We need a robot lawn mower that finds its way by lidar, so that nobody has to bury a boundary wire. It's for private gardens of up to 800 m², mown within a day, and it goes through the DIY chains that already sell our garden tools. Plan on 100,000 a year. Works cost should stay near 320 euros without the dock, and the chains won't move on that.

It should cut at least 180 mm wide, at any height from 35 to 60 mm, set from the phone. It has to climb 20 degrees and roll over 20 mm path edges. It must pass a 500 mm gap and go under a bench rail 300 mm up, be no longer than 720 mm, and weigh no more than 14 kg, because people carry it. It runs on 18 V, 1.2 hours a charge at an average of 60 W. Another team does the dock: it gives 20 V at 3 A, and they will fit it to your mower. It lives outdoors and gets hosed down, so IP56. It has to pass the robot mower standard, EN 50636-2-107. It must notice when it runs into something, when it is lifted or tipped, and when someone hits its stop control without taking aim. Allow for 150 N on that control, 260 N on the nose and 8 N m on a jammed wheel. Owners change the blades without tools.

We have our own plastic and rubber moulding, press shop, die casting, machining, bending, welding, paint and plating, and electronics assembly. Forgings, extrusions, sintered and formed parts, foam, motors and bearings come from suppliers we know. Use whatever fits.

# The design

**What the garden asks for**

At 0.6 m/s and 220 mm of cut, one charge of 1.2 h covers 0.6 × 0.22 × 4,320 s = 570 m². With a fifth lost to overlap, two charges cover about 910 m². A 4 Ah pack refills in about 2 h at 2 A, so 800 m² fits in a day.

At 12.6 kg on a 20 degree slope, gravity pulls with 42 N, and grass adds about 12 N if its rolling resistance is a tenth of the weight. On wheels of 104 mm radius that is 54 × 0.104 / 2 = 2.8 N m each. At full speed the mower carries ½ × 12.6 × 0.6² = 2.3 J into whatever it hits.

**Two driven wheels behind, two casters in front**

Four driven wheels would grip better. They need two more gear motors, seals and motor bridges, and fixed front wheels drag sideways over the turf in every turn. The cost aim settles it: two rear wheels drive and steer, and two free casters carry the nose.

Each drive is a bought 30 W brushless planetary gear motor, rated at 4 N m with 8 N m peak, in line with its wheel. The two motors end 88 mm apart, so no angle gear is needed within the width. A moulded flange holds a 6001 bearing and a lip seal, and closes the hull with an O-ring. Two flats on the 12 mm shaft drive a sintered steel hexagon, 19 mm across, inside the wheel. At 8 N m the hexagon presses on the plastic with about 7 MPa, where PP-GF30 breaks at some 80: 8,000 / (6 × ½ × 4.6 × 27 × 3.07).

The casters set the length. Each sweeps a radius of 70 mm and passes the cutter's runners with 12 mm to spare, which puts the swivels 349 mm ahead of the axle. The stem is one bent 10 mm rod of stainless 420. Even with half the mower's weight on one caster, 62 N at a lever of 45 mm gives 28 MPa. A one-sided stem also lets the roller come off sideways.

**A lidar that leans forward**

On top of the body the lidar would see all round and still fit under 300 mm. But its window is a half sphere, so upright it sees nothing lower than its own rim. I put it in the nose, leaning 17 degrees. Its bezel hides the lowest 10 degrees, so it looks about 7 degrees down and meets the ground some 1.6 m ahead. The price is a poor view behind.

**A disc that rises whole**

Hanging the cutter on a single 150 mm arm is cheaper. Over a 25 mm range it tilts the disc, and a 180 mm cut ends up 12.5 / 150 × 180 = 15 mm out of level. So the whole cutter slides on two 8 mm rods, from 30 to 70 mm. A stepper turns a Tr8 × 2 screw that holds its height without current. The moving unit weighs less than 1.7 kg, so under 17 N, against 60 N rated. One rod floats sideways in its seats and the nut floats on two shoulder screws, so neither binds.

Three swinging blades replace a rigid bar. Each weighs 2.5 g and pulls on its pin with 0.0025 × 0.092 × 230² = 12 N at 2,200 rpm. A holder hooks into grooves in the three pins. Pressing a button and turning the holder by 12 degrees frees all the blades. The lowest point, a collar round that button, stays 22.6 mm above the ground at the lowest cut.

The nose begins 54 mm above the ground and the tail 50 mm, which lets a child's hand or foot through to the blades. So a comb hangs from the cutter's shield across its front and back, as low as the runners. Its 52 teeth leave gaps of about 8 mm, and stand 2 mm outside the blades' reach.

**A closed hull under a loose skin**

Making the painted shell watertight would mean sealing round the hatch, the stop control and the lidar. Instead, a tub and a lid form a closed hull, and the skin only sheds water. A rubber lip 3.2 mm high is squeezed by 0.9 mm under 18 screws. A rubber bellows closes the floor round the moving cutter. The battery has its own bay, open below, with a sealed cover. The caster towers are blind, and the sensors for bumper, stop bar and lift read magnets through the walls.

**Feeling a fence and a hand**

The nose bumper slides 20 mm on four posts against two springs. Their force rises from 16 to 176 N, so they take 96 N × 0.02 m = 1.9 J of the 2.3 J, and the braking wheels take the rest. Wide rear slots let the bumper yaw, so a touch on a corner also moves a magnet. If one post took all 260 N at 7.5 mm, its root would see 38 MPa, under half the strength of glass-filled polypropylene, and crossed ribs shore it.

The stop control is a bar 192 mm wide across the top. Its hinge lies about 40 mm behind its rear edge, so a press anywhere works it. The rear edge is the hardest place: the springs' 13 N at 86 mm, plus the latch, make about 35 N there. Beyond that, the bar's arms rest on the lid. The same press unhooks the hatch over the panel.

Off the ground each caster drops 8 mm, and a sensor sees its magnet leave. Either stop sensor, or both casters down, cuts the motor drivers without the processor.

**Materials and tools for 100,000 a year**

At this volume nearly every plastic piece is injection moulded. Tub and lid are PP-GF30, cheap and indifferent to water. PA6-GF30, stronger but dearer, is kept for the drive flanges, carrier, caster keepers and disc, which grip bearings, bushes or blade pins under load. ASA takes the sun unpainted, so only the PC-ABS shell and bumper need paint. Outlines carry draft along one pull, and slides are kept for what lies across it, such as hinge holes, drive seats and grooves. Tyres and treads are moulded over their cores. Blades, contacts and the bellows' clamp ring are stamped. The lidar's bracket is die-cast aluminium, which also takes its heat.

**Power, boards and leads**

The pack is 18 V and 4 Ah, 72 Wh. It plugs itself into the roof of its bay. The main board steps the dock's 20 V up to fill it to 21 V. One small sensor board serves seven places. Lidar, dock contacts and rain probe plug into sealed sockets in the lid, so each is changed with the hull shut. The cutter's lead has a free loop for the stroke.

**Building and opening it**

The tub takes the bumper, casters, drives and wheels first. The bellows and rods follow, then the height unit, lowered in as one piece. The main board and its leads go in before the lid, which brings the panel and its board. Lidar, nose strip, skirt, stop bar and hatch sit on the lid, and the shell is screwed on from below. Battery, guard and cutting disc come last, from underneath, and come off the same way. A pocket behind the rear wall is the handle, over 170 mm from the blade circle.

**Check against the brief**

The model that follows doesn't have the rear bumper, the low guard, the stronger bumper springs and the larger pack asked for below, and can't be released without them.

- Size: met, 643 × 436.5 × 261 mm, for 720 of length, a 500 gap and a 300 rail.
- Mass: met, 12.6 of 14 kg.
- Cut: met, 220 mm wide for 180, 30 to 70 mm high for 35 to 60, set over Wi-Fi or Bluetooth.
- 800 m² in a day: met on paper with two charges.
- Slope: torque met, 2.8 of 4 N m; grip on wet grass to be tested.
- 20 mm edges: clearance met, 22.6 mm at the lowest cut. Climbing from a standstill takes a push of 1.6 times the load on the rollers. Even tyres that grip with their whole load manage that only if the rollers carry under 1 / 2.6 = 38% of the weight. The balance has to be worked out, and the rollers enlarged if it fails; a run-up is to be tested.
- 18 V: met. Run time: 72 / 60 = 1.2 h, with no reserve for ageing or the way home, and in heavy grass the cutter alone can draw 60 W; a larger pack has to be worked out, and tested.
- Dock supply, 20 V at 3 A: met on paper. Charging with 2.7 A at 21 V would take 57 of its 60 W, which leaves little for losses and electronics, so the charger is set to 2 A, or 42 W: with a tenth lost in the step-up, the compute module's 6 W and the lidar off, that is 42 / 0.9 + 6 = 53 W, and a refill takes about 2 h.
- IP56 and EN 50636-2-107, including lift, tilt and stopping time: to be tested.
- 260 N on the nose: met at the posts; the bumper itself to be tested. 150 N on the stop bar: to be tested. 8 N m on a wheel: met at the hexagon; it equals the motor's peak, so the supplier has to confirm the gearbox; the rest of wheel and drive to be tested.
- Noticing a collision: met at the nose for things taller than 54 mm, where the bumper begins; at its corners a magnet moves only 4 mm, so the sensors' trip point is to be tested; missed at the rear. The rear needs a sprung bumper with sensors of its own; its travel has to be worked out, and it may use some of the 77 mm of length left.
- Stop control without aim: met, about 35 N at the hardest place.
- Blades without tools: met.
- Cost: not costed; a priced parts list, lidar first, has to show the 320 euros. The casters, the shared sensor board, the unpainted ASA and the PP hull serve it.

Weak spots: nothing feels a touch at the rear, where the lidar also sees least; low things close to the nose are left to the bumper; and the bumper needs the wheels to brake. I accept only the second, since the bumper feels what is taller than 54 mm. For the last, springs that end near 210 N would take all 2.3 J, and have to be worked out. A child's hand or foot flatter than 54 mm slips under the bumper toward the blades, or, flatter than 50 mm, under the tail when the mower backs, and then only the comb holds it off. But the comb rises with the blades and ends 6 mm below them, 24 mm above the ground at the lowest cut and 64 mm at the highest. What is flatter slips under it too and can then lift into the blades, and from a cut of 60 mm up the comb stops nothing that has passed the nose. A small child's finger may still fit between the teeth, with the blades close behind. The gaps, and the way under the comb at every height, have to be tested with hand and foot probes, and the teeth against stones, and the comb may cost cut quality in tall grass. Front and back also need a guard that stays low at every cutting height, just clear of a 20 mm edge. No sensor feels what the comb stops, so the controller also stops the mower when its wheels drive and the lidar sees no headway.

design.py (build123d, millimetres) builds the pieces and their assembly, and ends with product, the parts list, where each made piece names the folder of its shop programs. Its other words: bodies: what moves as one, the first standing still; joins: how the copies of a body hold; joints: a tree, each at 0 in the pose drawn; stops: copies that meet at the end of a range; couples: gears, screws, belts and cables; followers: pushed along until they touch; rolls: how it runs on the floor; springs: their two ends; cables: drawn only; order: each copy with the way it comes from, and how far; show: about six seconds of the product at work; along: threaded on before the wire is fixed; limbs: a latch, tab or flap that bends as part of its piece; yearly: how many are made in a year; spec: the ratings, loads, sizes and flows of such a product; drives: what moves each axis; unit: two parts of one bought reducer or screw. Part 1 of 4:

FILE: design.py
"""Lidar robot mower. x runs to the rear from the drive axle, z up; the mower's left side is -y."""
import functools
import math

from build123d import *


# Outlines are lists of corners (x, y, radius); those of symmetric pieces give the side y >= 0, nose first.
WALL = 3
DRAFT = 1
SIDES = (-1, 1)

# Thread-forming screws: diameter, length, pilot hole, clearance hole, boss
BIG, BIG_L, BIG_PILOT, BIG_CLEAR, BIG_BOSS = 3.5, 13, 2.8, 3.9, 7.5
SMALL, SMALL_L, SMALL_PILOT, SMALL_CLEAR, SMALL_BOSS = 2.9, 9.5, 2.3, 3.2, 6.4
MAGNET_D, MAGNET_H, MAGNET_SEAT = 8, 3, 8.1
PRESS = 0.09  # a seat in plastic is this much smaller than what it grips; ribs, a ring, a keeper or a shoulder back it up
BITE = 0.2  # a toothed ring or a push-on cap holds by its grip alone
KNURLED = 0.04  # the same for a pin whose knurl or grooves bite

# Top shell. Rows: x, crown z, shoulder y and z, crease y and z, blend at the shoulder, blend at the crease
SHELL_ROWS = [
    (-484, 158, 74, 155.5, 94, 151, 8, 3),
    (-460, 172.5, 88, 169.5, 116, 161, 11, 3),
    (-430, 188, 96, 184.5, 137, 162, 13, 3),
    (-400, 200.5, 101, 196.5, 154, 162, 15, 3),
    (-340, 218.5, 107, 213, 179, 162, 17, 3),
    (-300, 227, 110, 221, 193, 162, 18, 4),
    (-250, 235, 113, 228, 208, 165, 20, 11),
    (-200, 240.5, 116, 233, 215, 168, 20, 24),
    (-140, 245.5, 120, 238, 216.3, 170, 20, 28),
    (-70, 249.5, 123, 241.5, 216.3, 170, 20, 28),
    (10, 250.5, 120, 243.5, 216.3, 168, 20, 28),
    (100, 247, 109, 242, 216.3, 160, 14, 28),
]
SHELL_EDGE, WING_FOOT, SHELL_WALL = 157, 60, 3.3
SHELL_BEVEL, NOSE_ROUND = (4.5, 1.6), [(158, 0.2), (162, -1.1), (169, -8)]  # the bevel's width and depth; z and set-back
SHELL_PLAN = [(-477.5, 0, 700), (-471, 130, 0), (-471, 240, 0), (110, 240, 0), (110, 0, 0)]
SHELL_SIDE_CUT = [(-500, 40, 0), (20, 40, 0), (20, WING_FOOT, 0), (-145, WING_FOOT, 38), (-247, SHELL_EDGE, 26), (-500, SHELL_EDGE, 0)]
WING_REAR_CUT = [(-60, 40, 0), (130, 40, 0), (130, 270, 0), (-55, 270, 0), (-55, 220, 0), (-96, 205, 7), (-52, 150, 60), (5, WING_FOOT, 17), (-60, WING_FOOT, 0)]
SHELL_TOP_PLAN = [(-130, 0, 0), (-130, 184, 0), (89, 112, 14), (95, 0, 700)]
SHELL_NOSE_SCREWS = [(-458, 52), (-275, 172)]
SHELL_REAR_SCREWS = [(72, 72), (30, 104)]

# Hatch and stop bar
HATCH_PLAN = [(-305, 0, 250), (-299, 54, 12), (-208, 78, 300), (-63, 96, 3), (-63, 0, 0)]
HATCH_TOP = [(-293, 0, 250), (-288, 50, 12), (-207, 74, 300), (-64, 92.5, 3), (-64, 0, 0)]
HATCH_RISE, HATCH_WALL = 5.5, 2.5
HATCH_SEAM = 6  # inside the top's edge
HATCH_AXIS, HATCH_LUG_Y, HATCH_OPEN, HATCH_HEEL = (-286, 223), 36, 70, 14.5
TORSION_WIRE, TORSION_R, TORSION_TURNS, TORSION_PITCH, TORSION_LEGS, TORSION_WOUND = 1.1, 3.15, 9.5, 1.15, (12, 22), 88
LATCH_AXIS, LATCH_T, LATCH_HUB, LATCH_TRAVEL = (-84, 230), 4, 6, 22
LATCH_HOOK, LATCH_GRIP, LATCH_TOE, LATCH_SPRING = 13, 3, 30, (16, 8)  # from the latch's axis
HATCH_RIB = [(-281, 226, 0), (-262, 226, 0), (-205, 241, 0), (-205, 250, 0), (-281, 250, 0)]  # x, z
STOP_PLAN = [(-59, 0, 0), (-59, 96, 4), (-7, 83, 12), (3, 0, 350)]
STOP_TOP = [(-56, 0, 0), (-56, 91, 4), (-13, 79, 11), (-4, 0, 350)]
STOP_RISE, STOP_EDGE = 10.6, 2.2
STOP_AXIS, STOP_LUG_Y, STOP_TRAVEL, STOP_ARM_TOP = (42, 234), 72, 5, 242  # the hinge lies well behind the face, so a press anywhere works it
STOP_MAGNET, STOP_STEM_Z, STOP_SPRING, STOP_SEAT_Z = (-20, 48), 230.3, (-44, 56), 246
STOP_TAB, STOP_TAB_Z = (-72, 30), 239  # at rest the tabs bear up against two washers
OPENING = [(-306.5, 0, 250), (-300.5, 55.8, 11), (-208, 79.4, 300), (-60, 97.8, 5), (-6, 84.3, 13), (4.2, 0, 350)]
LUG_T, TOWER_T, TOWER_R, HINGE_PIN, HINGE_PIN_L = 4, 4.4, 4.6, 4, 26

# Lidar
LIDAR_AT, LIDAR_TILT, DOME_R = (-373, 0, 210), 17, 22
LIDAR_W, LIDAR_TOP, LIDAR_BASE, LIDAR_HOLES, LIDAR_PORT_Z = 65, -9, -39, (36, 48), -27
BEZEL_D, BEZEL_H, BEZEL_EDGE = 65, 4.4, 0.6
BRACKET_FEET, BRACKET_Z, BRACKET_TOP = [(-382, 44), (-342, 44)], 156, 2.6

# Nose strip and charging contacts
STRIP_PLAN = [(-475, 0, 700), (-470, 101, 36), (-384, 160, 200), (-262, 186, 300), (-150, 192, 0), (-150, 0, 0)]
STRIP_INSIDE = [(-434, 0, 0), (-434, 70, 20), (-366, 138, 30), (-300, 140, 60), (-140, 160, 0), (-140, 0, 0)]
STRIP_FOOT, STRIP_DECK, STRIP_END = 136, 153.5, -228
STRIP_SCREWS = [(-447, 28), (-300, 154)]
CONTACT_PLAN = [(-483, 81, 1.5), (-440, 81, 3), (-430, 104, 3), (-451, 128, 3), (-474, 126, 5)]
CONTACT_T, CONTACT_SCREWS = 1, [(-452, 88), (-441, 102)]

# Bumper, band and lip
BUMPER_PLAN = [(-503.5, 0, 900), (-497, 117, 45), (-388, 202, 170), (-290, 208, 600), (-150, 209, 0), (-150, 0, 0)]
LIP_FOOT, BUMPER_FOOT, BUMPER_TOP, BAND_TOP, FLANK_TOP = 54, 68, 106, 135, 150
BUMPER_SIDE = [(-520, BUMPER_FOOT, 0), (-203, BUMPER_FOOT, 4), (-168, 91, 0), (-229, FLANK_TOP, 0), (-311, BUMPER_TOP, 50), (-520, BUMPER_TOP, 0)]
FLANK_SLOPE, GROOVES, GROOVE_FIRST, GROOVE_STEP = 28, 13, (-238, 135), (4.2, -4.4)
SHELF_INSIDE = [(-390, 0, 0), (-390, 134, 10), (-326, 134, 6), (-326, 112, 4), (-285, 112, 4), (-285, 150, 10), (-326, 196, 0), (-326, 230, 0), (-140, 230, 0), (-140, 0, 0)]
BUMPER_TRAVEL, GUIDE_D, LIP_FLANGE = 20, 8, 10
BUMPER_GUIDES, BUMPER_MAGNET = [(-412, 14), (-296, 126)], (-398, 70)
GUIDE_PLAY = (0.4, 2.5)  # wide rear slots let the bumper yaw, so a touch on a corner or a flank moves one magnet by 4
BUMPER_SPRING_Y, BUMPER_SPRING_Z, BUMPER_SPRING_X, BUMPER_SPRING_D = 38, 103.5, (-436, -394), 16
BAND_SCREWS, LIP_SCREWS = [(-479, 62), (-401, 161)], [(-485, 30), (-482, 88), (-443, 143), (-340, 192)]
LIP_TONGUE = (-225, 203.2)  # it holds each tail of the lip in the bumper
LIP_SHELF, LIP_GUSSETS, LIP_GUSSET_PITCH = (-476, 96), 10, 20  # a shelf and gussets back the lip's nose against a kerb

# Rear cover, skirt, red strip and guard: plans by height
REAR_PLANS = {
    252: [(-96, 0, 0), (-96, 169.4, 0), (40, 125, 300), (86.5, 109.5, 12), (92.4, 0, 700)],
    226: [(-96, 0, 0), (-96, 170, 0), (40.5, 125.6, 300), (87, 110, 12), (93, 0, 700)],
    182: [(-96, 0, 0), (-96, 171, 0), (66, 151, 80), (120, 125, 18), (127, 0, 900)],
    160: [(-96, 0, 0), (-96, 174, 0), (84, 164, 50), (128, 126, 24), (134.5, 0, 900)],
    112: [(-96, 0, 0), (-96, 186, 0), (103, 176, 30), (133, 127, 30), (139, 0, 900)],
    68: [(-96, 0, 0), (-96, 189, 0), (106, 179, 28), (134, 128, 30), (140, 0, 900)],
}
CREASE_Z, SEAM_Z, SKIRT_FOOT = 226, 182, 68
ARCH_Y = 189.6
ARCH_ROWS = [(194, 116), (168, 115.8), (146, 116.2), (124, 124)]  # y, radius about the axle
SLOTS, SLOT_PITCH, SLOT_W = 22, 8.8, 4
SKIRT_POSTS, SKIRT_LINKS = [(112, 36), (110, 70)], [(108, 110)]
SKIRT_GUSSET = [(101, 181, 0), (101.2, 174, 0), (134, 146, 0), (140, 146, 0), (140, 181, 0)]  # x, z
RED_STRIP = [(0, 166, 0), (131, 166, 3), (135, 176.5, 0), (134, 178, 0), (0, 178, 0)]  # y, z
GUARD_NOTCH = [(0, 60, 0), (118, 60, 0), (104, 109, 12), (0, 109, 0)]  # y, z
FLARE, FLARE_TOP, FLARE_WIDE = 2.5, 126, 14  # the skirt stands out round the notch
SKIRT_RISE = [(135, 60, 0), (135, SKIRT_FOOT, 0), (186, 73.5, 5), (192, 84, 0), (200, 84, 0), (200, 60, 0)]  # y, z
GUARD_RIBS, GUARD_PITCH, GUARD_TOP = 13, 16.3, 107
GUARD_SCREWS = [(82, 102), (58, 104)]

# Tub and lid
TUB_PLAN = [(-432, 0, 0), (-432, 72, 30), (-366, 140, 30), (-150, 140, 40), (-112, 128, 40), (102, 128, 40), (102, 0, 0)]
RIM_Z, FRONT_FLOOR, REAR_FLOOR, STEP_X, TUB_DRAFT, HULL = 145, 112, 58, -66, 1.5, 4
SEAL_H, SEAL_W, GROOVE_DEPTH, SEAL_OUT = 3.2, 2.2, 2.3, 0.4
LID_SCREWS = [(-440, 0), (-440, 56), (-404, 112.5), (-345, 148), (-255, 148), (-170, 148), (-70, 136), (52, 136), (110, 84), (110, 0)]
DOME_FOOT = [(-306, 0, 0), (-306, 123, 30), (97, 123, 40), (97, 0, 0)]
DOME_TOP = [(-299, 0, 0), (-299, 99, 20), (52, 99, 24), (52, 0, 0)]
LID_TOP, DECK_Z, DECK_END = 224, 206, -152
LID_RIBS = [((-94, -101), (-94, 101)), ((-8, -101), (-8, 101)), ((-151, -72), (54, -72)), ((-151, 72), (54, 72))]
LIDAR_INLET, CHARGE_INLET, RAIN_INLET = (-321, 70, 153), (-412, 0, RIM_Z), (18, 0, LID_TOP - WALL)  # seats of the sealed sockets in the lid
ROUND = {"M12": (12, 16, 20, 19, 10, 26, 29, 19), "M8": (8, 10, 13, 12, 8, 14.5, 24, 10)}  # IEC 61076-2: coupling, thread in the wall, flange, nut, height; the plug's bend, arm and body
INLETS = [(LIDAR_INLET, "M12"), (CHARGE_INLET, "M8"), (RAIN_INLET, "M8")]
THICK_LEAD, TWIN_LEAD, THIN_LEAD, SENSOR_LEAD = 5, 4, 3, 2.4
VENT_AT, SOUNDER_AT, VENT_HOLE, VENT_GROOVE = (24, -52), (24, 52), 12, 1.2
BATTERY_AT, BATTERY_SIZE, BATTERY_Z, BAY_ROOF = (58, 0), (58, 138, 41), 67, 111
BAY_PLAN = [(27, 0, 0), (27, 72, 6), (89, 72, 6), (89, 0, 0)]
BAY_SCREWS, BAY_GAP, BAY_SEAL, BAY_SQUEEZE, BAY_CREST, BAY_GROOVE = [(36, 84), (78, 84)], 0.5, 3, 0.5, 63, 4
PACK_SOCKET, PACK_PLUG, PACK_EARS, PACK_EAR_Z = (60, -20), 10, 14, 8
GASKET_T, GASKET_SQUEEZED, BEAD = 2, 1.2, 0.35
HANDLE, HANDLE_FOOT, SKIRT_BACKING = (124, 56), 70, 129.3
RAIN_AT, RAIN_SCREW_Y = (108, 0), 18
FLOOR_RIBS = [(-377, 124), (-349, 107), (-317, 137), (-285, 137), (-255, 137), (-98, 125)]  # x, half length
CABLE_FORKS = [(-250, 104), (-170, 104)]

# Wheels
WHEEL_R, BAND_R, RIM_R, COVER_R, TYRE_W, TYRE_Y, LUGS = 104, 89, 83, 81, 45, 153, 24
WEB_Z, SPOKES, LUG_SLOPE = 35, 6, 5
WINDOW = [(-6, 15, 1), (5, 51, 4), (31, 65, 5), (58, 39, 1.5), (34, 31, 1), (33, 28, 1)]
FACET = [(6.5, 41, 2), (14, 25, 1.5), (31, 30.5, 1.5), (32, 33, 1.5), (51, 39.5, 1), (8.5, 49, 2)]
COVER_SCREW, CAP_D = (65, 24), 22
# Wheel drive
SHAFT_D, SHAFT_FLATS, SHAFT_L = 12, 10, 45
INSERT_FLATS, INSERT_NECK, INSERT_BORE, INSERT_PLAY = 19, 9.6, 6.4, 0.15
GEARBOX_D, GEARBOX_L, GEARBOX_PCD, DRIVE_MOTOR_D, DRIVE_MOTOR_L = 50, 48, 42, 42, 45
FLANGE_Y, FLANGE_T, FLANGE_PCD, WHEEL_SEAL_Z = 137, 4, 72, 13

# Casters
CASTER_AT, TRAIL, ROLLER_R, ROLLER_W, CORE_R = (-349, 116), 28, 42, 46, 34
STEM_D, STEM_TOP, STEM_KNEE, STEM_SIDE, STEM_BEND, STEM_END = 10, 157, 86, 35, 15, 17.5
ROLLER_HUB, ROLLER_BEARING, SPACER_L, CROSS_PIN, CROSS_PIN_L, CORE_CROWN = 11, (22, 6), 2, 3, 16, 1.2
KEEPER_Z, KEEPER_D, KEEPER_T, SWIVEL_BUSH = (103, 142), 19.5, 4, (12, 10, 18, 1)  # the bush: outside, length, flange and its thickness
SWIVEL_BORE = 10.3  # the bush's bore as bought; it closes in the keeper and swells when wet
CASTER_DROP, CAP_SKIN, POD_PLAN, POD_TOP = 8, 1.2, (43, 37), 174.5  # off the ground a caster drops, and its magnet leaves the lift sensor

# Cutter, drawn at a cutting height of 50
CUTTER_X, CUT_Z, CUT_STROKE, CUT_D = -185, 50, 20, 220
DISC_R, PIN_R, PIN_D, PIN_NECK = 95, 84, 6, 4
BLADE_L, BLADE_W, BLADE_T, BLADE_BEVEL = 35, 18, 0.6, 20
DISC_Z, HOLDER_Z, HOLDER_T, HOLDER_WEB, HOLDER_TURN = 51, 46.6, 2.8, 1.8, 12
BUTTON_D, BUTTON_KEY, BUTTON_KEY_R, BUTTON_TRAVEL, BUTTON_SUNK = 16.6, 4, 10.2, 3.4, 4
HUB_Z, HUB_D, HUB_T, HUB_NECK, HUB_L, HUB_SPIGOT, HUB_SPIGOT_L, HUB_SCREW_R, HUB_SET_Z = 60, 44, 8, 18, 19, 10.5, 3, 17.5, 4
CUTTER_SHAFT, CUTTER_FLAT, MOTOR_Z, MOTOR_D, MOTOR_L, MOTOR_PCD = 8, 7, 90, 57, 55, 40
CARRIER_TOP, SLEEVE_Z, ROD_Y, ROD_D, ROD_Z, ROD_L, ROD_FLOAT = 162, (137, 175), 66, 8, 108, 90, 0.4
BUSH_D, BUSH_L, BUSH_SUNK, BUSH_RING_T = 12, 10, 1, 0.4
SCREW_X, STEPPER_HOLES, HOME_MAGNET = 62, 31, (44, 34)
NUT_D, NUT_PCD, NUT_FLANGE, NUT_FLOAT, NUT_PLAY, SHOULDER = 10.2, 19, 3.5, 0.5, 0.2, (4, 6)
SHIELD_Z, SHIELD_R, SHIELD_SCREW_R, RUNNER, RUNNER_FOOT = 75, 114, 21, (82, 117), CUT_Z - 6
COMB_R, COMB_STEPS, COMB_T = (113, 116.7), 66, 3  # teeth about 8 apart; a blade that swings reaches 111
WELL_TOP, BELLOWS_FOOT, BELLOWS_LIP, RING_T, RING_SCREW_R = 130, 85.5, 1.5, 1.5, 56
BRIDGE_Z, BRIDGE_FOOT, BRIDGE_LEGS = 196, 127, [(-20, 90), (67, 58)]

# Boards and panel
PCB_T = 1.6
MAIN_PLAN, MAIN_Z, MAIN_SCREWS = (-88, 84, 88), 136, [(-80, 80), (36, 62), (76, 62)]
NAV_POSTS, NAV_RISE = [(0, 36), (58, 36)], 15
HALL_SIZE, HALL_HOLES, HALL_X = (36, 14), 14, 2.5  # the sensor sits on the board's back, at HALL_X
BUMPER_HALL_Z, STOP_HALL_Z, HOME_HALL_Z, LIFT_HALL_Z = 118.2, 217.8, 190, 166.2
PANEL_PLAN, PANEL_TOP = [(-270, 0, 0), (-270, 59, 13), (-162, 59, 13), (-162, 0, 0)], 224
PANEL_SCREWS, PANEL_WALL = [(-250, 50), (-182, 50)], 2.5
PANEL_BOARD, PANEL_BOARD_Z, PANEL_BOARD_SCREWS = (-265, -167, 44), 211, [(-259, 37), (-215, 37), (-172, 18)]
DISPLAY_AT, DISPLAY_SIZE, PANEL_PLUG = (-242, 0), (42, 60), (-232, 0)
KEYPAD_AT, KEY_PITCH, KEY_D, KNOB_AT, KNOB_D = (-189, 33), 18, 10, (-188, 0), 30
ENCODER_H, DISPLAY_PINS, NAV_PINS = 6.5, -17, (-1, 0)
# Connectors: the socket's length, width and height, and the height with its plug
CONNECTORS = {
    "Motor": (15.7, 7.4, 9.9, 17.6), "Battery": (19.7, 8.5, 9.4, 16.5), "Charge": (7.9, 8.5, 9.4, 16.5), "Signal": (12.4, 5.8, 7, 9.8), "Sensor": (7.9, 4.5, 6, 8), "Panel": (11.9, 4.5, 6, 8), "Lidar": (10, 8.3, 7.7, 9.6)}
SOCKET_FLOOR, SOCKET_X, SOCKET_Y, HALL_SOCKET_X = 1.5, -80, 77, -4
MAIN_SOCKETS = {  # kind, x, y, turn
    "left bumper": ("Sensor", -70, -SOCKET_Y, 0), "left lift": ("Sensor", -59, -SOCKET_Y, 0), "left wheel": ("Motor", -42, -SOCKET_Y, 0), "charge": ("Charge", -8, -SOCKET_Y, 0), "battery": ("Battery", PACK_SOCKET[0], -SOCKET_Y, 0),
    "right bumper": ("Sensor", -70, SOCKET_Y, 0), "right lift": ("Sensor", -59, SOCKET_Y, 0), "right wheel": ("Motor", -42, SOCKET_Y, 180), "lidar": ("Lidar", -18, SOCKET_Y, 180),
    "rain": ("Sensor", 16, SOCKET_Y, 0), "sounder": ("Sensor", 28, SOCKET_Y, 0),
    "panel": ("Panel", SOCKET_X, -54, 90), "left stop": ("Sensor", SOCKET_X, -34, 90), "height": ("Signal", SOCKET_X, -12, 90), "right stop": ("Sensor", SOCKET_X, 12, 90),
    "home": ("Sensor", SOCKET_X, 28, 90), "cutter": ("Motor", SOCKET_X, 52, 270),
}


# Outlines and the features made from them

def lean(height, draft=DRAFT):
    return abs(height) * math.tan(math.radians(draft))


def pairs(points):
    """Each point and its mirror image in y = 0."""
    return [(p[0], s * p[1], *p[2:]) for p in points for s in (SIDES if p[1] else (1,))]


def whole(half):
    """A symmetric outline from its half; a point on the middle line without a radius is no corner."""
    return [p for p in half if p[1] or p[2]] + [(x, -y, r) for x, y, r in half[::-1] if y]


def upright(half):
    """The same for an outline that is symmetric about its first coordinate."""
    return [(u, v, r) for v, u, r in whole([(v, u, r) for u, v, r in half])]


def box(x0, x1, y0, y1, radius=0):
    return [(x0, y0, radius), (x1, y0, radius), (x1, y1, radius), (x0, y1, radius)]


def polar(radius, count, start=0):
    return [(radius * math.cos(a), radius * math.sin(a)) for a in (math.radians(start + 360 * k / count) for k in range(count))]


def outline(corners, z=0, grow=0):
    """A wire of lines and arcs at height z (a number, or a function of x and y), set out by grow."""
    points = [Vector(x, y) for x, y, _ in corners]
    way = math.copysign(1, sum(a.cross(b).Z for a, b in zip(points, points[1:] + points[:1])))
    turns = []
    for k, (point, corner) in enumerate(zip(points, corners)):
        a, b = (point - points[k - 1]).normalized(), (points[(k + 1) % len(points)] - point).normalized()
        angle = math.atan2(a.cross(b).Z, a.dot(b))
        out = Vector(a.Y + b.Y, -a.X - b.X).normalized() * way
        point, convex = point + out * (grow / math.cos(angle / 2)), math.copysign(1, angle * way)
        radius = max(corner[2] + grow * convex, 0.3) if corner[2] else 0
        run = radius * math.tan(abs(angle) / 2)
        spots = [point - a * run, point - out * (convex * radius * (1 / math.cos(angle / 2) - 1)), point + b * run] if radius else [point]
        turns.append([Vector(p.X, p.Y, z(p.X, p.Y) if callable(z) else z) for p in spots])
    edges = []
    for turn, following in zip(turns, turns[1:] + turns[:1]):
        edges += [Edge.make_three_point_arc(*turn)] if len(turn) == 3 else []
        a, b = turn[-1], following[0]
        middle = (a + b) / 2
        edges.append(Edge.make_bezier(a, (middle.X, middle.Y, 2 * z(middle.X, middle.Y) - middle.Z), b) if callable(z) else Edge.make_line(a, b))
    return Wire(edges)


def toward(half, point):
    """The shortest way from a point to a symmetric outline."""
    return outline(whole(half)).closest_points(Vertex(*point, 0))[0] - Vector(point)


def walls(corners, *levels):
    """A solid through an outline at several (z, grow)."""
    return Solid.make_loft([outline(corners, z, grow) for z, grow in levels], ruled=True)


def drafted(corners, root, tip, grow=0, draft=DRAFT):
    """An outline drawn from its root to its tip, narrowing on the way."""
    return walls(corners, (root, grow), (tip, grow - lean(tip - root, draft)))


def slab(corners, z0, z1, grow=0):
    return Solid.extrude(Face(outline(corners, z0, grow)), (0, 0, z1 - z0))


def across(corners, y0=-250, y1=250):
    """An outline in x and z, drawn along y."""
    return Solid.extrude(Face(Plane.XZ.offset(-y0) * outline(corners)), (0, y1 - y0, 0))


def turned(*profile):
    """A profile of (radius, z), revolved about z."""
    return Solid.revolve(Face(Plane.XZ * outline([(*p, 0)[:3] for p in profile])), 360, Axis.Z)


def posts(points, d, root, tip, draft=DRAFT):
    """Drafted round posts, d across at the tip."""
    way = math.copysign(1, tip - root)
    return [Solid.make_cone(d / 2 + lean(tip - root, draft), d / 2, abs(tip - root), Plane((p[0], p[1], root), z_dir=(0, 0, way))) for p in points]


def rods(points, d, z0, z1):
    return [Solid.make_cylinder(d / 2, abs(z1 - z0), Plane((p[0], p[1], min(z0, z1)))) for p in points]


def pilots(points, d, mouth, end):
    """Cored holes, d across at the mouth."""
    return posts(points, d - 2 * lean(end - mouth, 0.55), mouth, end, 0.55)


def bores(points, d, mouth, floor, lead=0.5, grip=5, draft=0.7):
    """Seats with a lead-in. They are straight where they grip, at the floor, and drafted from there to the mouth."""
    way, depth = math.copysign(1, floor - mouth), abs(floor - mouth)
    straight = min(grip, depth - lead - 0.5)
    r = d / 2 + lean(depth - lead - straight, draft)
    return [turned((0, mouth), (r + lead / 2, mouth), (r, mouth + way * lead), (d / 2, floor - way * straight), (d / 2, floor), (0, floor)).moved(Pos(p[0], p[1])) for p in points]


def bead(radius, face, way):
    """A ridge that bites into a rubber lip."""
    return turned((radius - 0.6, face - way * 0.5), (radius - 0.25, face + way * BEAD), (radius + 0.25, face + way * BEAD), (radius + 0.6, face - way * 0.5))


def rib(a, b, thickness, root, tip, draft=0.6):
    side = Vector(a[1] - b[1], b[0] - a[0]).normalized() * (thickness / 2)
    return drafted([(p[0] + s * side.X, p[1] + s * side.Y, 0) for p, s in ((a, -1), (b, -1), (b, 1), (a, 1))], root, tip, draft=draft)


def cut(*tools):
    add([s for t in tools for s in (t if isinstance(t, list) else [t])], mode=Mode.SUBTRACT)


def join(*features):
    add([s for f in features for s in (f if isinstance(f, list) else [f])])


def cross_holes(x, z, d, y0, y1):
    """A hole along y on each side."""
    return [Solid.make_cylinder(d / 2, y1 - y0, Plane((x, s * y0, z), z_dir=(0, s, 0))) for s in SIDES]


def centred(at, size, radius=0):
    return box(at[0] - size[0] / 2, at[0] + size[0] / 2, at[1] - size[1] / 2, at[1] + size[1] / 2, radius)


def ears(points, width, radius, z0, z1, past=None, plan=TUB_PLAN):
    """Lugs that run from each point toward a wall."""
    out = []
    for x, y in points:
        way = toward(plan, (x, y))
        out.append(slab(box(-(past or width / 2), way.length + 1, -width / 2, width / 2, radius), z0, z1).moved(Location((x, y, 0), (0, 0, math.degrees(math.atan2(way.Y, way.X))))))
    return out


def hall_screws(place):
    return [tuple((place * Pos(s * HALL_HOLES, 0)).position)[:2] for s in SIDES]


# Places that several pieces share
LIDAR = Location(LIDAR_AT, (0, -LIDAR_TILT, 0))
CUTTER = Pos(CUTTER_X, 0, 0)
AXLES = [Location((0, 0, WHEEL_R), (-90 * s, 0, 0)) for s in SIDES]  # z points outward
BUMPER_HALLS = [Location((x, y - HALL_X, BUMPER_HALL_Z), (0, 0, 90)) for x, y in pairs([BUMPER_MAGNET])]
STOP_HALLS = [Location((x, y - HALL_X, STOP_HALL_Z), (180, 0, -90)) for x, y in pairs([STOP_MAGNET])]
HOME_HALL = Location((CUTTER_X + HOME_MAGNET[0] - HALL_X, HOME_MAGNET[1], HOME_HALL_Z), (180, 0, 0))
LIFT_HALLS = [Location((x, y, LIFT_HALL_Z), (0, 0, 180 * (y < 0))) for x, y in pairs([CASTER_AT])]
LATCH = Location((LATCH_AXIS[0], 0, LATCH_AXIS[1]), (90, 0, 0))
LIDAR_PORT = LIDAR * Location((0, -LIDAR_W / 2, LIDAR_PORT_Z), (90, 0, 0))  # on its left side, where the plug has room
# Each hinge pin lies in two cheeks of the lid; a spring sits between the hatch's lug and its inner cheek
CHEEK = (LUG_T + TOWER_T) / 2 + 0.3
TORSION_L = TORSION_TURNS * TORSION_PITCH
HATCH_CHEEKS, STOP_CHEEKS, LATCH_CHEEK = (HATCH_LUG_Y - CHEEK - 13, HATCH_LUG_Y + CHEEK), (STOP_LUG_Y - CHEEK, STOP_LUG_Y + CHEEK), LATCH_HUB + TOWER_T / 2 + 0.4
TORSION_Y = (HATCH_CHEEKS[0] + HATCH_LUG_Y) / 2


# The skin

def shell_row(x):
    """The shell's row at x, on curves that pass through the given rows and never overshoot them."""
    rows = SHELL_ROWS
    rates = [[(v - u) / (b[0] - a[0]) for u, v in zip(a, b)] for a, b in zip(rows, rows[1:])]
    slopes = [rates[0], *([2 * p * q / (p + q) if p * q > 0 else 0 for p, q in zip(a, b)] for a, b in zip(rates, rates[1:])), rates[-1]]
    k = max(0, min(sum(r[0] <= x for r in rows) - 1, len(rows) - 2))
    h = rows[k + 1][0] - rows[k][0]
    t = (x - rows[k][0]) / h
    return [(1 + 2 * t) * (1 - t) ** 2 * a + t * (1 - t) ** 2 * h * p + t * t * (3 - 2 * t) * b + t * t * (t - 1) * h * q for a, b, p, q in zip(rows[k], rows[k + 1], slopes[k], slopes[k + 1])]


def crown_z(x, y):
    _, top, shoulder_y, shoulder_z, *_ = shell_row(x)
    return top - (top - shoulder_z) * (y / shoulder_y) ** 2


def shell_section(x, inset):
    """Crown, shoulder, slope, crease and wing across the shell, inset from its outer face."""
    def corners(at):
        _, top, ys, zs, yc, zc, *_ = shell_row(at)
        return [Vector(x, 0, top), Vector(x, ys / 2, top), Vector(x, ys, zs), Vector(x, yc, zc), Vector(x, yc + lean(zc - 45), 45)]
    here, ahead = corners(x), corners(x + 1)
    ways = [(b - a).normalized() for a, b in zip(here, here[1:])]
    normals = [Vector(0, -w.Z, w.Y) for w in ways]
    depths = [inset * math.hypot(1, n.dot(ahead[k] + ahead[k + 1] - here[k] - here[k + 1]) / 2) for k, n in enumerate(normals)]
    top, mid, foot = here[0] - normals[0] * depths[0], here[1] - normals[0] * depths[0], here[4] - normals[3] * depths[3] - Vector(0, 0, inset)
    shoulder, crease = [here[k] - normals[k - 1] * depths[k - 1] + ways[k - 1] * ((normals[k].dot(normals[k - 1]) * depths[k - 1] - depths[k]) / normals[k].dot(ways[k - 1])) for k in (2, 3)]
    upper, lower = shell_row(x)[6:]
    points = [shoulder - ways[1] * upper, shoulder, shoulder + ways[2] * upper, crease - ways[2] * lower, crease, crease + ways[3] * lower, foot]
    mid = points[0] - ways[1] * ((top.Z - points[0].Z) / -ways[1].Z)
    flip = lambda p: Vector(p.X, -p.Y, p.Z)
    spans = [[top, mid, points[0]], points[0:3], points[2:4], points[3:6], points[5:7]]
    spans = [[flip(p) for p in s[::-1]] for s in spans[::-1]] + spans + [[foot, flip(foot)]]
    return Wire([Edge.make_bezier(*s) if len(s) == 3 else Edge.make_line(*s) for s in spans])


@functools.cache
def shell_body(inset=0):
    first, last = SHELL_ROWS[0][0] + inset / 2, SHELL_ROWS[-1][0] + inset
    return Solid.make_loft([shell_section(first + (last - first) * k / 22, inset) for k in range(23)])


@functools.cache
def crown(rise):
    """All that lies under the shell's crown when this is raised, from the lidar to the stop bar."""
    def section(x, y=112):
        side, top = crown_z(x, y) + rise, crown_z(x, 0) + rise
        foot = [(x, y, side), (x, y, 150), (x, -y, 150), (x, -y, side)]
        return Wire([Edge.make_bezier(foot[3], (x, 0, 2 * top - side), foot[0]), *(Edge.make_line(a, b) for a, b in zip(foot, foot[1:]))])
    return Solid.make_loft([section(x) for x in range(-330, 31, 40)])


def wing_bevel(side):
    """A cutter for the wing's rim. It lies in the wing's plane, so the bevel runs out where the skin curves away."""
    width, depth = SHELL_BEVEL
    rim = [*WING_REAR_CUT[5:8], *SHELL_SIDE_CUT[3:5], (-260, 230, 0)]
    plane = Location((0, shell_row(0)[4] + lean(shell_row(0)[5]), 0), (90 + DRAFT, 0, 0))
    cutter = slab(box(-300, 20, 40, 190), -depth, 1.2 * depth).cut(walls(rim, (-1.1 * depth, -2.1 * width), (1.3 * depth, 0.3 * width))).moved(plane)
    return cutter if side > 0 else cutter.mirror(Plane.XZ)


@functools.cache
def make_top_shell():
    with BuildPart() as shell:
        join(shell_body() & drafted(whole(SHELL_PLAN), 40, 280, grow=lean(SHELL_EDGE - 40)))
        cut(slab(box(-490, -455, -150, 150), NOSE_ROUND[0][0], NOSE_ROUND[-1][0]).cut(Solid.make_loft([outline(whole(SHELL_PLAN), z, back) for z, back in NOSE_ROUND])))
        room = shell_body(SHELL_WALL) & drafted(whole(SHELL_PLAN), 30, 280, grow=lean(SHELL_EDGE - 30) - WALL)
        collar = drafted(whole(OPENING), 260, 205, grow=3.4).cut(crown(-9), *(drafted(box(-20, 10, y - 4, y + 4), 230, STOP_ARM_TOP + 1) for y in (-STOP_LUG_Y, STOP_LUG_Y)))
        nose_posts = posts(pairs(SHELL_NOSE_SCREWS), BIG_BOSS, 200, STRIP_DECK)
        cut(room.cut(collar, *nose_posts, *posts(pairs(SHELL_REAR_SCREWS), SMALL_BOSS, 255, CREASE_Z + WALL)))
        cut(across(SHELL_SIDE_CUT).cut(*nose_posts))
        cut(across(WING_REAR_CUT).cut(drafted(whole(SHELL_TOP_PLAN), 190, 280, grow=lean(40))))
        cut([wing_bevel(s) for s in SIDES])
        cut(drafted(whole(OPENING), 265, 200, grow=lean(25)), posts([LIDAR_AT], 2 * DOME_R + 6, 230, 190))
        cut([hole for points, depth in ((pairs(SHELL_NOSE_SCREWS[:1]), 14), (pairs(SHELL_NOSE_SCREWS[1:]), 24)) for hole in pilots(points, BIG_PILOT, STRIP_DECK, STRIP_DECK + depth)])
        cut([hole for x, y in pairs(SHELL_REAR_SCREWS) for hole in pilots([(x, y)], SMALL_PILOT, CREASE_Z + WALL, crown_z(x, y) - 4)])
    return shell.part


def bevelled(plan, top, rise, inset=0, edge=0):
    """Walls that stand on the crown along one outline and lean in to another. edge: a chamfer round the top."""
    def ring(height, more=0):
        share = (height - 1) / (rise - 1)
        return outline(whole([(u + (x - u) * share, v + (y - v) * share, r) for (x, y, r), (u, v, _) in zip(top, plan)]), lambda x, y: crown_z(x, y) + height, -inset - more)
    upper = [ring(rise - edge), ring(rise + edge / 2, 1.3 * edge)] if edge else [ring(1.3 * rise)]
    return Solid.make_loft([outline(whole(plan), 200, lean(35) - inset), outline(whole(plan), lambda x, y: crown_z(x, y) + 1, -inset), *upper, outline(whole(top), 280, -inset - 8)], ruled=True)


CATCH_X, CATCH_Z, CATCH_T, CATCH_WINDOW = LATCH_AXIS[0] + 1, LATCH_AXIS[1] + LATCH_HOOK, 3.4, (6, 5.4)


@functools.cache
def make_hatch():
    (x, z), (wide, high), leg_x = HATCH_AXIS, CATCH_WINDOW, HATCH_AXIS[0] + TORSION_LEGS[1] - 2
    with BuildPart() as hatch:
        join((bevelled(HATCH_PLAN, HATCH_TOP, HATCH_RISE) & crown(HATCH_RISE)).cut(crown(-0.5)))
        cut(bevelled(HATCH_PLAN, HATCH_TOP, HATCH_RISE, 1.6).moved(Pos(0, 0, -1.9)) & crown(HATCH_RISE - HATCH_WALL))
        cut(slab(whole(HATCH_TOP), 220, 260, -HATCH_SEAM).cut(slab(whole(HATCH_TOP), 220, 260, -HATCH_SEAM - 1.1), crown(HATCH_RISE - 0.5)))
        under = crown(HATCH_RISE - 1)
        for y in (-HATCH_LUG_Y, HATCH_LUG_Y):  # a lug, its heel, its rib, and the rib that the spring's leg lifts
            join(rib((x - 4.5, y), (x + 7.5, y), LUG_T, 240, z - 4.5) & under, rib((x - HATCH_HEEL, y), (x - 3, y), LUG_T - 0.2, 240, z) & under & bevelled(HATCH_PLAN, HATCH_TOP, HATCH_RISE, 0.5))
            join(rib((HATCH_RIB[0][0] - 1, y), (HATCH_RIB[2][0], y), 2.2, 245, 224) & across(HATCH_RIB) & under, rib((leg_x, y), (leg_x, math.copysign(HATCH_CHEEKS[0], y)), 2, 245, z + TORSION_R + TORSION_WIRE / 2) & under)
        catch = [(CATCH_X - CATCH_T, CATCH_Z - 3, 0), (CATCH_X - 1, CATCH_Z - 3, 0), (CATCH_X, CATCH_Z - 1.8, 0), (CATCH_X + 0.2, 258, 0), (CATCH_X - CATCH_T - 0.2, 258, 0)]
        join(across(catch, -LATCH_CHEEK, LATCH_CHEEK) & under)
        join([rib((LATCH_AXIS[0] - 7, y), (LATCH_AXIS[0] + 4, y), 2, 258, LATCH_AXIS[1] + TOWER_R) & under for y in (-LATCH_CHEEK, LATCH_CHEEK)])  # shut, it stands on the latch's cheeks
        cut(cross_holes(x, z, HINGE_PIN + 0.25, HATCH_LUG_Y - 4, HATCH_LUG_Y + 4), slab(box(CATCH_X - 5, CATCH_X + 1, -wide / 2, wide / 2), CATCH_Z, CATCH_Z + high))
    return hatch.part


@functools.cache
def make_hatch_spring():
    """Wound about z; both legs point along -y. The short one lies on the lid, the long one lifts the hatch."""
    with BuildPart() as spring:
        with BuildLine() as wire:
            coil = Helix(TORSION_PITCH, TORSION_L, TORSION_R, center=(0, 0, -TORSION_L / 2))
            short = Line(coil @ 0 - (0, TORSION_LEGS[0]), coil @ 0)
            Line(coil @ 1, coil @ 1 - (0, TORSION_LEGS[1]))
        with BuildSketch(Plane(short @ 0, z_dir=short % 0)):
            Circle(TORSION_WIRE / 2)
        sweep(path=wire.wire(), is_frenet=True)
    return spring.part


@functools.cache
def make_latch():
    """Its nose hooks into the hatch's catch, straight over the pin. The stop bar presses its toe down; the hatch passes by the nose's ramp."""
    tip, hook, (spring_x, seat) = CATCH_X - LATCH_AXIS[0] - LATCH_GRIP, LATCH_HOOK + 0.2, LATCH_SPRING
    angle = math.radians(LATCH_TRAVEL)
    foot = (LATCH_TOE * math.sin(angle) + LID_TOP - LATCH_AXIS[1]) / math.cos(angle)
    side = [(-3, -2, 0), (3.5, -2, 0), (10, seat, 1), (spring_x - 1.5, seat, 0), (spring_x - 1.2, seat - 3, 0), (spring_x + 1.2, seat - 3, 0), (spring_x + 1.5, seat, 0), (LATCH_TOE - 6, seat, 0), (LATCH_TOE, foot, 0),
            (LATCH_TOE, LATCH_HOOK, 0), (7, LATCH_HOOK, 1), (6, hook + 6.2, 1), (tip + 4.5, hook + 6.2, 0), (tip, hook + 0.8, 0), (tip, hook, 0), (1.5, hook, 0.3), (1.5, 8.5, 2), (-3, 3, 0)]
    with BuildPart() as latch:
        join([walls(side, (0, 0), (s * LATCH_T / 2, -0.03)) for s in SIDES], [posts([(0, 0)], 8.6, 0, s * LATCH_HUB)[0] for s in SIDES])
        cut(rods([(0, 0)], HINGE_PIN + 0.25, -LATCH_HUB, LATCH_HUB))
    return latch.part


def stop_foot(x):
    """The height of the stop bar's point at x that meets the lid at the end of the travel."""
    angle = math.radians(STOP_TRAVEL)
    return STOP_AXIS[1] + (LID_TOP - STOP_AXIS[1] + (STOP_AXIS[0] - x) * math.sin(angle)) / math.cos(angle)


@functools.cache
def make_stop_bar():
    (x, z), front, tab = STOP_AXIS, STOP_PLAN[0][0], STOP_TAB_Z - WALL
    magnets, springs = pairs([STOP_MAGNET]), pairs([STOP_SPRING])
    sole = [(-40, stop_foot(-40), 0), (-10, stop_foot(-10), 0), (x + 4.4, z - 4.6, 4)]
    arms = [rib((-50, y), (x + 8, y), LUG_T - 0.2, 262, z - 7, 0.55) for y in (-STOP_LUG_Y, STOP_LUG_Y)]  # they reach back under the shell; their soles are the stop
    webs = [arm & across([*sole, (x + 4.6, 262, 0), (-42, 262, 0)]) for arm in arms]
    with BuildPart() as bar:
        join(bevelled(STOP_PLAN, STOP_TOP, STOP_RISE, edge=STOP_EDGE) & crown(STOP_RISE))
        cut(crown(-2).cut(*webs), (bevelled(STOP_PLAN, STOP_TOP, STOP_RISE - 0.8, 2.6, STOP_EDGE) & crown(STOP_RISE - 2.6)).cut(*webs))
        join([arm & across([*sole, (x + 4.6, z + 4.6, 0), (-5, STOP_ARM_TOP, 0), (-39, STOP_ARM_TOP, 0)]) for arm in arms])
        under = crown(STOP_RISE - 1.8) & bevelled(STOP_PLAN, STOP_TOP, STOP_RISE - 0.4, 1.4, STOP_EDGE)
        join([f & under for f in posts(magnets, 11.5, 262, STOP_STEM_Z) + posts(springs, 9.5, 262, STOP_SEAT_Z)], posts(springs, 6.6, STOP_SEAT_Z + 1, STOP_SEAT_Z - 4))
        join((rib((STOP_SPRING[0], -90), (STOP_SPRING[0], 90), 1.9, 262, 240) & under).cut(crown(0.5)))
        hanger = [(front + 2.2, 249, 0), (front + 0.2, 249, 0), (front - 0.8, STOP_TAB_Z, 1), (STOP_TAB[0] - 9, STOP_TAB_Z, 0), (STOP_TAB[0] - 9, tab, 0), (front + 1.9, tab, 2)]
        join([across(hanger) & drafted(centred((front, y), (60, 18)), 250, tab - 1) for _, y in pairs([STOP_TAB])])
        join(drafted(box(front + 0.2, front + 2.4, -5, 5), 249, CATCH_Z))  # it presses the latch's toe
        cut(cross_holes(x, z, HINGE_PIN + 0.25, STOP_LUG_Y - 4, STOP_LUG_Y + 4), rods(pairs([STOP_TAB]), GUIDE_D + 1.6, tab, STOP_TAB_Z))
        cut(rods(magnets, MAGNET_SEAT, STOP_STEM_Z, STOP_STEM_Z + MAGNET_H + 0.2), posts(springs, 3.6, STOP_SEAT_Z - 4, 254), posts(magnets, 6.4, STOP_STEM_Z, 256))
    return bar.part


@functools.cache
def make_lidar_bezel():
    r = BEZEL_D / 2
    with BuildPart() as bezel:
        join(turned((DOME_R + 0.5, -6), (r - 0.3, -6), (r, BEZEL_EDGE), (r - 3.5, BEZEL_H - 0.6, 1), (DOME_R + 0.2, BEZEL_H - 0.6)))
        cut(shell_body().moved(LIDAR.inverse()))
        cut([drafted(box(-18, 18, s * (r - 6), s * (r + 4), 2), -7, 0.2, draft=3) for s in SIDES])  # drain slots
    return bezel.part


@functools.cache
def make_nose_strip():
    plan, under, top = whole(STRIP_PLAN), STRIP_DECK - WALL, SHELL_EDGE - 0.5
    with BuildPart() as strip:
        join(walls(plan, (STRIP_FOOT, -2), (STRIP_FOOT + 3, -0.5), (under, 0), (top, -0.1)))
        join([slab([(-446, s * 100, 0), (-446, s * 200, 0), (-380, s * 200, 0), (-290, s * 160, 0), (-290, s * 100, 0)], under, STRIP_DECK + 0.5) & slab(plan, under - 1, top, 4.5) for s in SIDES])  # brows
        join([walls([(x, s * y, r) for x, y, r in holder], (under, 0), (under + 4.4, -0.1)) for s in SIDES for holder in ([(-471, 56, 0), (-485, 68, 2), (-485, 80.5, 1), (-469.5, 80.5, 0)], [(-452, 128.8, 1), (-441, 133, 2), (-434, 122, 0), (-444, 119.5, 0)])])
        cut(walls(plan, (STRIP_FOOT - 1, -3.6), (under, -3.9)), walls(plan, (STRIP_DECK, -2.8), (top + 1, -2.6)))
        cut(slab(whole(STRIP_INSIDE), under - 1, top + 1), drafted(box(STRIP_END, -100, -220, 220), STRIP_FOOT - 1, top + 1))
        cut(drafted(box(-486, -462, -40, 40), STRIP_DECK, top + 1, draft=-55), [slab([(x, s * y, r) for x, y, r in CONTACT_PLAN], STRIP_DECK, top + 1, 0.3) for s in SIDES])  # window for the dock's beacon, seats of the contacts
        join(posts(pairs(CONTACT_SCREWS), SMALL_BOSS, under + 1, STRIP_DECK - 10))
        cut(rods(pairs(CONTACT_SCREWS), SMALL_PILOT, STRIP_DECK - 11, top), rods(pairs(STRIP_SCREWS + SHELL_NOSE_SCREWS), BIG_CLEAR, under - 1, top))
        cut(rods([p for p in pairs(LID_SCREWS) if p[0] < STRIP_END], 8, under - 1, top))  # over the heads of the lid's screws
    return strip.part


@functools.cache
def make_charging_contact():
    with BuildPart() as contact:
        extrude(Face(outline(CONTACT_PLAN)), CONTACT_T, dir=(0, 0, 1))
        cut(rods(CONTACT_SCREWS, SMALL_CLEAR, 0, CONTACT_T))
    return contact.part


def bumper_body(inset=0, past=0):
    return walls(whole(BUMPER_PLAN), (BUMPER_FOOT - 2 - past, 0.1 - inset), (FLANK_TOP + 6 + past, -10 - inset))


def band_body(inset=0):
    return Solid.make_loft([outline(whole(BUMPER_PLAN), BUMPER_TOP - 1, -6 - inset), outline(whole(STRIP_PLAN), BAND_TOP + 1, -3 - inset)], ruled=True)

@functools.cache
def make_bumper():
    under, (spring_from, spring_to) = BUMPER_TOP - WALL, BUMPER_SPRING_X
    slope = math.radians(FLANK_SLOPE)
    with BuildPart() as bumper:
        join(bumper_body() & across(BUMPER_SIDE))
        cut(bumper_body(WALL, 1).cut(slab(box(-520, -280, -220, 220), under, BUMPER_TOP + 1).cut(slab(whole(SHELF_INSIDE), under - 1, BUMPER_TOP + 2)).cut(slab(box(-520, -280, -230, 230), BUMPER_TOP, BUMPER_TOP + 2))))
        grooves = []
        for k in range(GROOVES):
            x, z = (a + k * b for a, b in zip(GROOVE_FIRST, GROOVE_STEP))
            length = (z - BUMPER_FOOT - 4) / math.sin(slope)
            shape = [(-length, -0.7, 0), (0, -1.9, 0), (2, 1.9, 0), (-length, 0.7, 0)]
            grooves += [across(shape, s * 190, s * 215).moved(Location((x, 0, z), (0, -FLANK_SLOPE, 0))) for s in SIDES]
        cut(Compound(grooves).cut(bumper_body(1)))
        join(posts(pairs(LIP_SCREWS), SMALL_BOSS, under + 1, BUMPER_FOOT), posts(pairs([BUMPER_MAGNET]), 11.5, BUMPER_TOP - 1, BUMPER_TOP + 4))
        join([rib(p, tuple(Vector(p) + toward(BUMPER_PLAN, p)), 2, under + 1, BUMPER_FOOT + 2) & bumper_body(1.5) for p in pairs(LIP_SCREWS)])  # webs tie the posts to the wall
        for x, y in pairs([LIP_TONGUE]):  # a web with a notch for the lip's tongue
            s = math.copysign(1, y)
            web = rib((x, y - 6 * s), (x, y + 6 * s), 3.8, 140, BUMPER_FOOT) & bumper_body(1.5)
            join(web.cut(drafted(box(x - 4, x + 4, y - 1.5 * s, y + 8 * s), BUMPER_FOOT - 1, BUMPER_FOOT + 4)))
        cut(rods(pairs(LIP_SCREWS), SMALL_PILOT, BUMPER_FOOT, BUMPER_FOOT + 9), posts(pairs(LIP_SCREWS), 3, BUMPER_TOP, BUMPER_FOOT + 11))
        cut(rods(pairs([BUMPER_MAGNET]), MAGNET_SEAT, BUMPER_TOP + 4 - MAGNET_H, BUMPER_TOP + 4), rods(pairs(BAND_SCREWS), SMALL_CLEAR, under, BUMPER_TOP))
        cut(rods(pairs(SHELL_NOSE_SCREWS[:1]), 9, under, BUMPER_TOP))  # the driver passes here to the shell's screws
        for guide, play in zip(BUMPER_GUIDES, GUIDE_PLAY):
            cut([slab(box(x - BUMPER_TRAVEL - GUIDE_D / 2, x + GUIDE_D / 2, y - GUIDE_D / 2 - play, y + GUIDE_D / 2 + play, 3.9), under, BUMPER_TOP) for x, y in pairs([guide])])
        r = BUMPER_SPRING_D / 2
        for y in (-BUMPER_SPRING_Y, BUMPER_SPRING_Y):  # each spring lies in a trough, under the tub's floor
            join(drafted(box(spring_from - WALL, SHELF_INSIDE[0][0] - 0.1, y - r - WALL, y + r + WALL), under + 1, BUMPER_SPRING_Z - r - 2.8), rib((spring_from - 1.4, y - r), (spring_from - 1.4, y + r), 2.7, BUMPER_TOP - 1, BUMPER_SPRING_Z + r - 1))
            cut(drafted(box(spring_from, spring_to + 10, y - r - 0.5, y + r + 0.5), BUMPER_TOP, BUMPER_SPRING_Z - r - 0.1, draft=0.6))
    return bumper.part


@functools.cache
def make_band():
    edge = BUMPER_SIDE[3:]
    above = [*edge, (-520, 170, 0), (edge[0][0], 170, 0)]
    bead = [*edge, *((x, z + 2.5, r) for x, z, r in edge[::-1])]
    with BuildPart() as band:
        join(band_body() & across(above) & slab(box(-520, -200, -220, 220), 100, BAND_TOP))
        join((bumper_body(0.6) & across(bead)).cut(band_body(2), slab(whole(STRIP_PLAN), BAND_TOP, 170, 4), slab(whole(STRIP_PLAN), BAND_TOP - 3, 170, -5)))
        cut(band_body(4))
        join([post & band_body(1) for post in posts(pairs(BAND_SCREWS), SMALL_BOSS, BAND_TOP - 1, BUMPER_TOP)])
        cut(pilots(pairs(BAND_SCREWS), SMALL_PILOT, BUMPER_TOP, BUMPER_TOP + 13))
    return band.part


@functools.cache
def make_lip():
    plan, under = whole(BUMPER_PLAN), BUMPER_FOOT - WALL
    side = [(-520, LIP_FOOT, 0), (-201, LIP_FOOT, 8), (-160, 83, 0), *BUMPER_SIDE[2::-1]]
    with BuildPart() as lip:
        join(walls(plan, (LIP_FOOT - 1, -3), (LIP_FOOT + 3, -0.9), (under, -0.06), (BUMPER_FOOT, 0), (95, -0.6)) & across(side))
        lugs = ears(pairs(LIP_SCREWS), 10, 4.5, under, BUMPER_FOOT, plan=BUMPER_PLAN)
        flange = slab(box(-520, LIP_TONGUE[0] + 10, -220, 220), under, BUMPER_FOOT).cut(slab(plan, under, BUMPER_FOOT, -LIP_FLANGE))
        shelf = drafted(box(-520, LIP_SHELF[0], -LIP_SHELF[1], LIP_SHELF[1], 4), BUMPER_FOOT, under)
        cut(walls(plan, (LIP_FOOT - 2, -3.9), (BUMPER_FOOT, -4.2), (96, -3.6)).cut(flange, shelf, *lugs))
        backing = slab(plan, LIP_FOOT + 1, under + 1, -3).cut(walls(plan, (LIP_FOOT, -3.2), (under, 0.5 - LIP_FLANGE), (under + 2, 0.5 - LIP_FLANGE)))
        join([rib((-520, y), (-470, y), 2.4, under + 1, LIP_FOOT) & backing for y in ((k - (LIP_GUSSETS - 1) / 2) * LIP_GUSSET_PITCH for k in range(LIP_GUSSETS))])
        join([rib((x - 8, y), (x + 8, y), 2.5, BUMPER_FOOT - 1, BUMPER_FOOT + 3.5) for x, y in pairs([LIP_TONGUE])])
        cut(rods(pairs(LIP_SCREWS), SMALL_CLEAR, under, BUMPER_FOOT))
    return lip.part


def rear_body(heights, inset=0):
    return Solid.make_loft([outline(whole(REAR_PLANS[z]), z, -inset) for z in heights], ruled=True)


def arches(inset=0):
    """The mudguards' body: an arch about the axle that swells toward the middle."""
    def section(y, r):
        corners = [(-r, y, WHEEL_R), (-r - 1, y, 50), (r + 1, y, 50), (r, y, WHEEL_R)]
        return Wire([Edge.make_three_point_arc(corners[3], (0, y, WHEEL_R + r), corners[0]), *(Edge.make_line(a, b) for a, b in zip(corners, corners[1:]))])
    past = (2, 0, 0, -1) if inset else (0, 0, 0, 0)
    return [Solid.make_loft([section(s * (y + more), r - inset) for (y, r), more in zip(ARCH_ROWS, past)]) for s in SIDES]


def rear_x(y, z):
    """Where the rear face lies, for the heights of REAR_PLANS."""
    (corner_x, corner_y, _), (middle_x, _, _) = REAR_PLANS[z][3:]
    return middle_x - (middle_x - corner_x) * abs(y) / corner_y


@functools.cache
def make_rear_cover():
    top, shelf = max(REAR_PLANS), CREASE_Z + WALL
    taper = [(-50, 0, 0), (-50, 168, 6), (14, ARCH_Y, 120), (140, ARCH_Y, 0), (140, 0, 0)]
    grille = lambda front, back, y: whole([(rear_x(0, CREASE_Z) + front, 0, 600), (rear_x(y, CREASE_Z) + front, y, 0), (rear_x(y, SEAM_Z) - back, y, 0), (rear_x(0, SEAM_Z) - back, 0, 600)])
    with BuildPart() as cover:
        join(rear_body((SEAM_Z, CREASE_Z, top)).cut(slab(box(-100, 98, -200, 200), 170, 260).cut(shell_body(SHELL_WALL + 0.4))), [arch & drafted(whole(taper), SEAM_Z, top) for arch in arches()])
        join(rear_body((SEAM_Z, CREASE_Z), -1.6) & drafted(grille(2, 7, SLOTS * SLOT_PITCH / 2 + 2), SEAM_Z + 1, CREASE_Z + 2))
        bars = [SLOT_PITCH * (k - SLOTS / 2) for k in range(SLOTS + 1)]  # each runs on over the crease
        join([rib((rear_x(y, CREASE_Z) - 2.5, y), (rear_x(y, CREASE_Z) + 2.8, y), 3.2, CREASE_Z - 7, CREASE_Z + 7, 1.5) for y in bars])
        cut(rear_body((SEAM_Z, CREASE_Z), 3.4), arches(WALL), walls(whole(REAR_PLANS[CREASE_Z]), (shelf, -3.6), (top + 1, -3.3)))
        cut(slab(whole([(-110, 0, 0), (-110, 165, 0), (-85, 161, 0), (12, 125.8, 0), (14, 97, 5), (60, 93, 20), (60, 0, 0)]), CREASE_Z - 1, shelf + 1), drafted(box(-120, -88, -200, 200), top + 1, SEAM_Z - 1))
        slots = [SLOT_PITCH * (k - (SLOTS - 1) / 2) for k in range(SLOTS)]
        cut([drafted(box(rear_x(y, CREASE_Z) + 1.2, rear_x(y, SEAM_Z) - 8, y - SLOT_W / 2, y + SLOT_W / 2), CREASE_Z + 4, SEAM_Z + 3, grow=0.4, draft=0.8) for y in slots])
        join([post & rear_body((SEAM_Z, CREASE_Z), 1) for post in posts(pairs(SKIRT_LINKS), SMALL_BOSS, 210, SEAM_Z)])
        cut(pilots(pairs(SKIRT_LINKS), SMALL_PILOT, SEAM_Z, SEAM_Z + 13), rods(pairs(SHELL_REAR_SCREWS), SMALL_CLEAR, CREASE_Z, shelf))
    return cover.part


SKIRT_HEIGHTS = [z for z in sorted(REAR_PLANS) if z <= SEAM_Z]


def red_strip_body(outer, inner, grow=0):
    shape = Solid.extrude(Face(Plane.YZ * outline(upright(RED_STRIP), 88, grow)), (57, 0, 0))
    return (shape & rear_body(SKIRT_HEIGHTS[-2:], outer)).cut(rear_body(SKIRT_HEIGHTS[-2:], inner))


@functools.cache
def make_rear_skirt():
    under = SEAM_Z - WALL
    with BuildPart() as skirt:
        join(rear_body(SKIRT_HEIGHTS), [arch & walls(box(20, 140, -ARCH_Y, ARCH_Y), (SKIRT_FOOT, 1.2), (SEAM_Z, 0)) for arch in arches()])
        flare = Solid.make_loft([outline(whole(REAR_PLANS[plan]), z, grow) for plan, z, grow in ((SKIRT_FOOT, SKIRT_FOOT, FLARE), (112, 112, FLARE), (112, FLARE_TOP, -1.8))], ruled=True)
        sides = upright([(0, 60, 0), GUARD_NOTCH[1], (98, 130, 0), (0, 130, 0)])
        join(flare & Solid.make_loft([Plane.YZ * outline(sides, x, grow) for x, grow in ((131, FLARE_WIDE), (137, 1), (145, 1))], ruled=True))
        cut([Solid.extrude(Face(Plane.YZ * outline([(s * y, z, r) for y, z, r in SKIRT_RISE], 70)), (75, 0, 0)) for s in SIDES])
        flange = slab(whole([(99, 0, 0), (99, 135, 0), (150, 135, 0), (150, 0, 0)]), under, SEAM_Z + 1)
        cut(rear_body(SKIRT_HEIGHTS, WALL + 0.1).cut(flange), arches(WALL), drafted(box(-130, 76, -200, 200), SEAM_Z + 1, SKIRT_FOOT - 1))
        cut(Solid.extrude(Face(Plane.YZ * outline(upright(GUARD_NOTCH), 120)), (30, 0, 0)), red_strip_body(-3, 1.2, 0.1))
        cut(rods(pairs(SKIRT_POSTS), BIG_CLEAR, under, SEAM_Z), rods(pairs(SKIRT_LINKS), SMALL_CLEAR, under, SEAM_Z))
        join([rib((100, y), (140, y), 2, under + 1, 140) & rear_body(SKIRT_HEIGHTS, 1.5) & across(SKIRT_GUSSET) for _, y in pairs([(0, y + s * 8) for _, y in SKIRT_POSTS for s in SIDES])])
        rain = [(RAIN_AT[0], s * RAIN_SCREW_Y) for s in SIDES]
        join(posts(rain, SMALL_BOSS, under + 1, SEAM_Z - 9))
        cut(rods(rain, SMALL_PILOT, SEAM_Z - 9, SEAM_Z))
    return skirt.part


@functools.cache
def make_red_strip():
    with BuildPart() as strip:
        join(red_strip_body(-1.2, 1.2))
    return strip.part


@functools.cache
def make_rear_guard():
    floor = REAR_FLOOR - WALL
    def bowed(back, foot, radius, top):
        side = lambda y: [(40, foot, 0), (back - 1.2 - 6 * (y / 112) ** 2, foot, radius), (back - 6 * (y / 112) ** 2, top, 0), (40, top, 0)]
        return Solid.make_loft([Plane.XZ * outline(side(y), y) for y in (-112, 0, 112)])
    ribs = [GUARD_PITCH * (k - (GUARD_RIBS - 1) / 2) for k in range(GUARD_RIBS)]
    with BuildPart() as guard:
        join(bowed(132, floor, 20, GUARD_TOP) & drafted(box(50, 150, -111, 111), GUARD_TOP, floor - 1))
        join([bowed(139, floor - 5, 24, GUARD_TOP) & rib((101, y), (145, y), 5, GUARD_TOP, floor - 6, 0.8) for y in ribs])
        cut(bowed(132 - WALL, REAR_FLOOR, 20 - WALL, GUARD_TOP + 1), slab(box(30, 97, -93, 93, 8), floor - 1, REAR_FLOOR + 1))
        cut(rods(pairs(GUARD_SCREWS), BIG_CLEAR, floor, REAR_FLOOR), drafted(box(80, HANDLE[0] - 1.5, 2 - HANDLE[1], HANDLE[1] - 2, 6), floor - 6, HANDLE_FOOT))  # the way into the handle
    return guard.part


# Wheels: z points outward from the tyre's inner face

def spokes(corners):
    turns = [math.radians(360 * k / SPOKES) for k in range(SPOKES)]
    return [[(x * math.cos(a) - y * math.sin(a), x * math.sin(a) + y * math.cos(a), *r) for x, y, *r in corners] for a in turns]


COVER_SCREWS = [points[0] for points in spokes([COVER_SCREW])[::2]]
WEB_TOP, CUP_Z = WEB_Z + WALL, WEB_Z - WALL
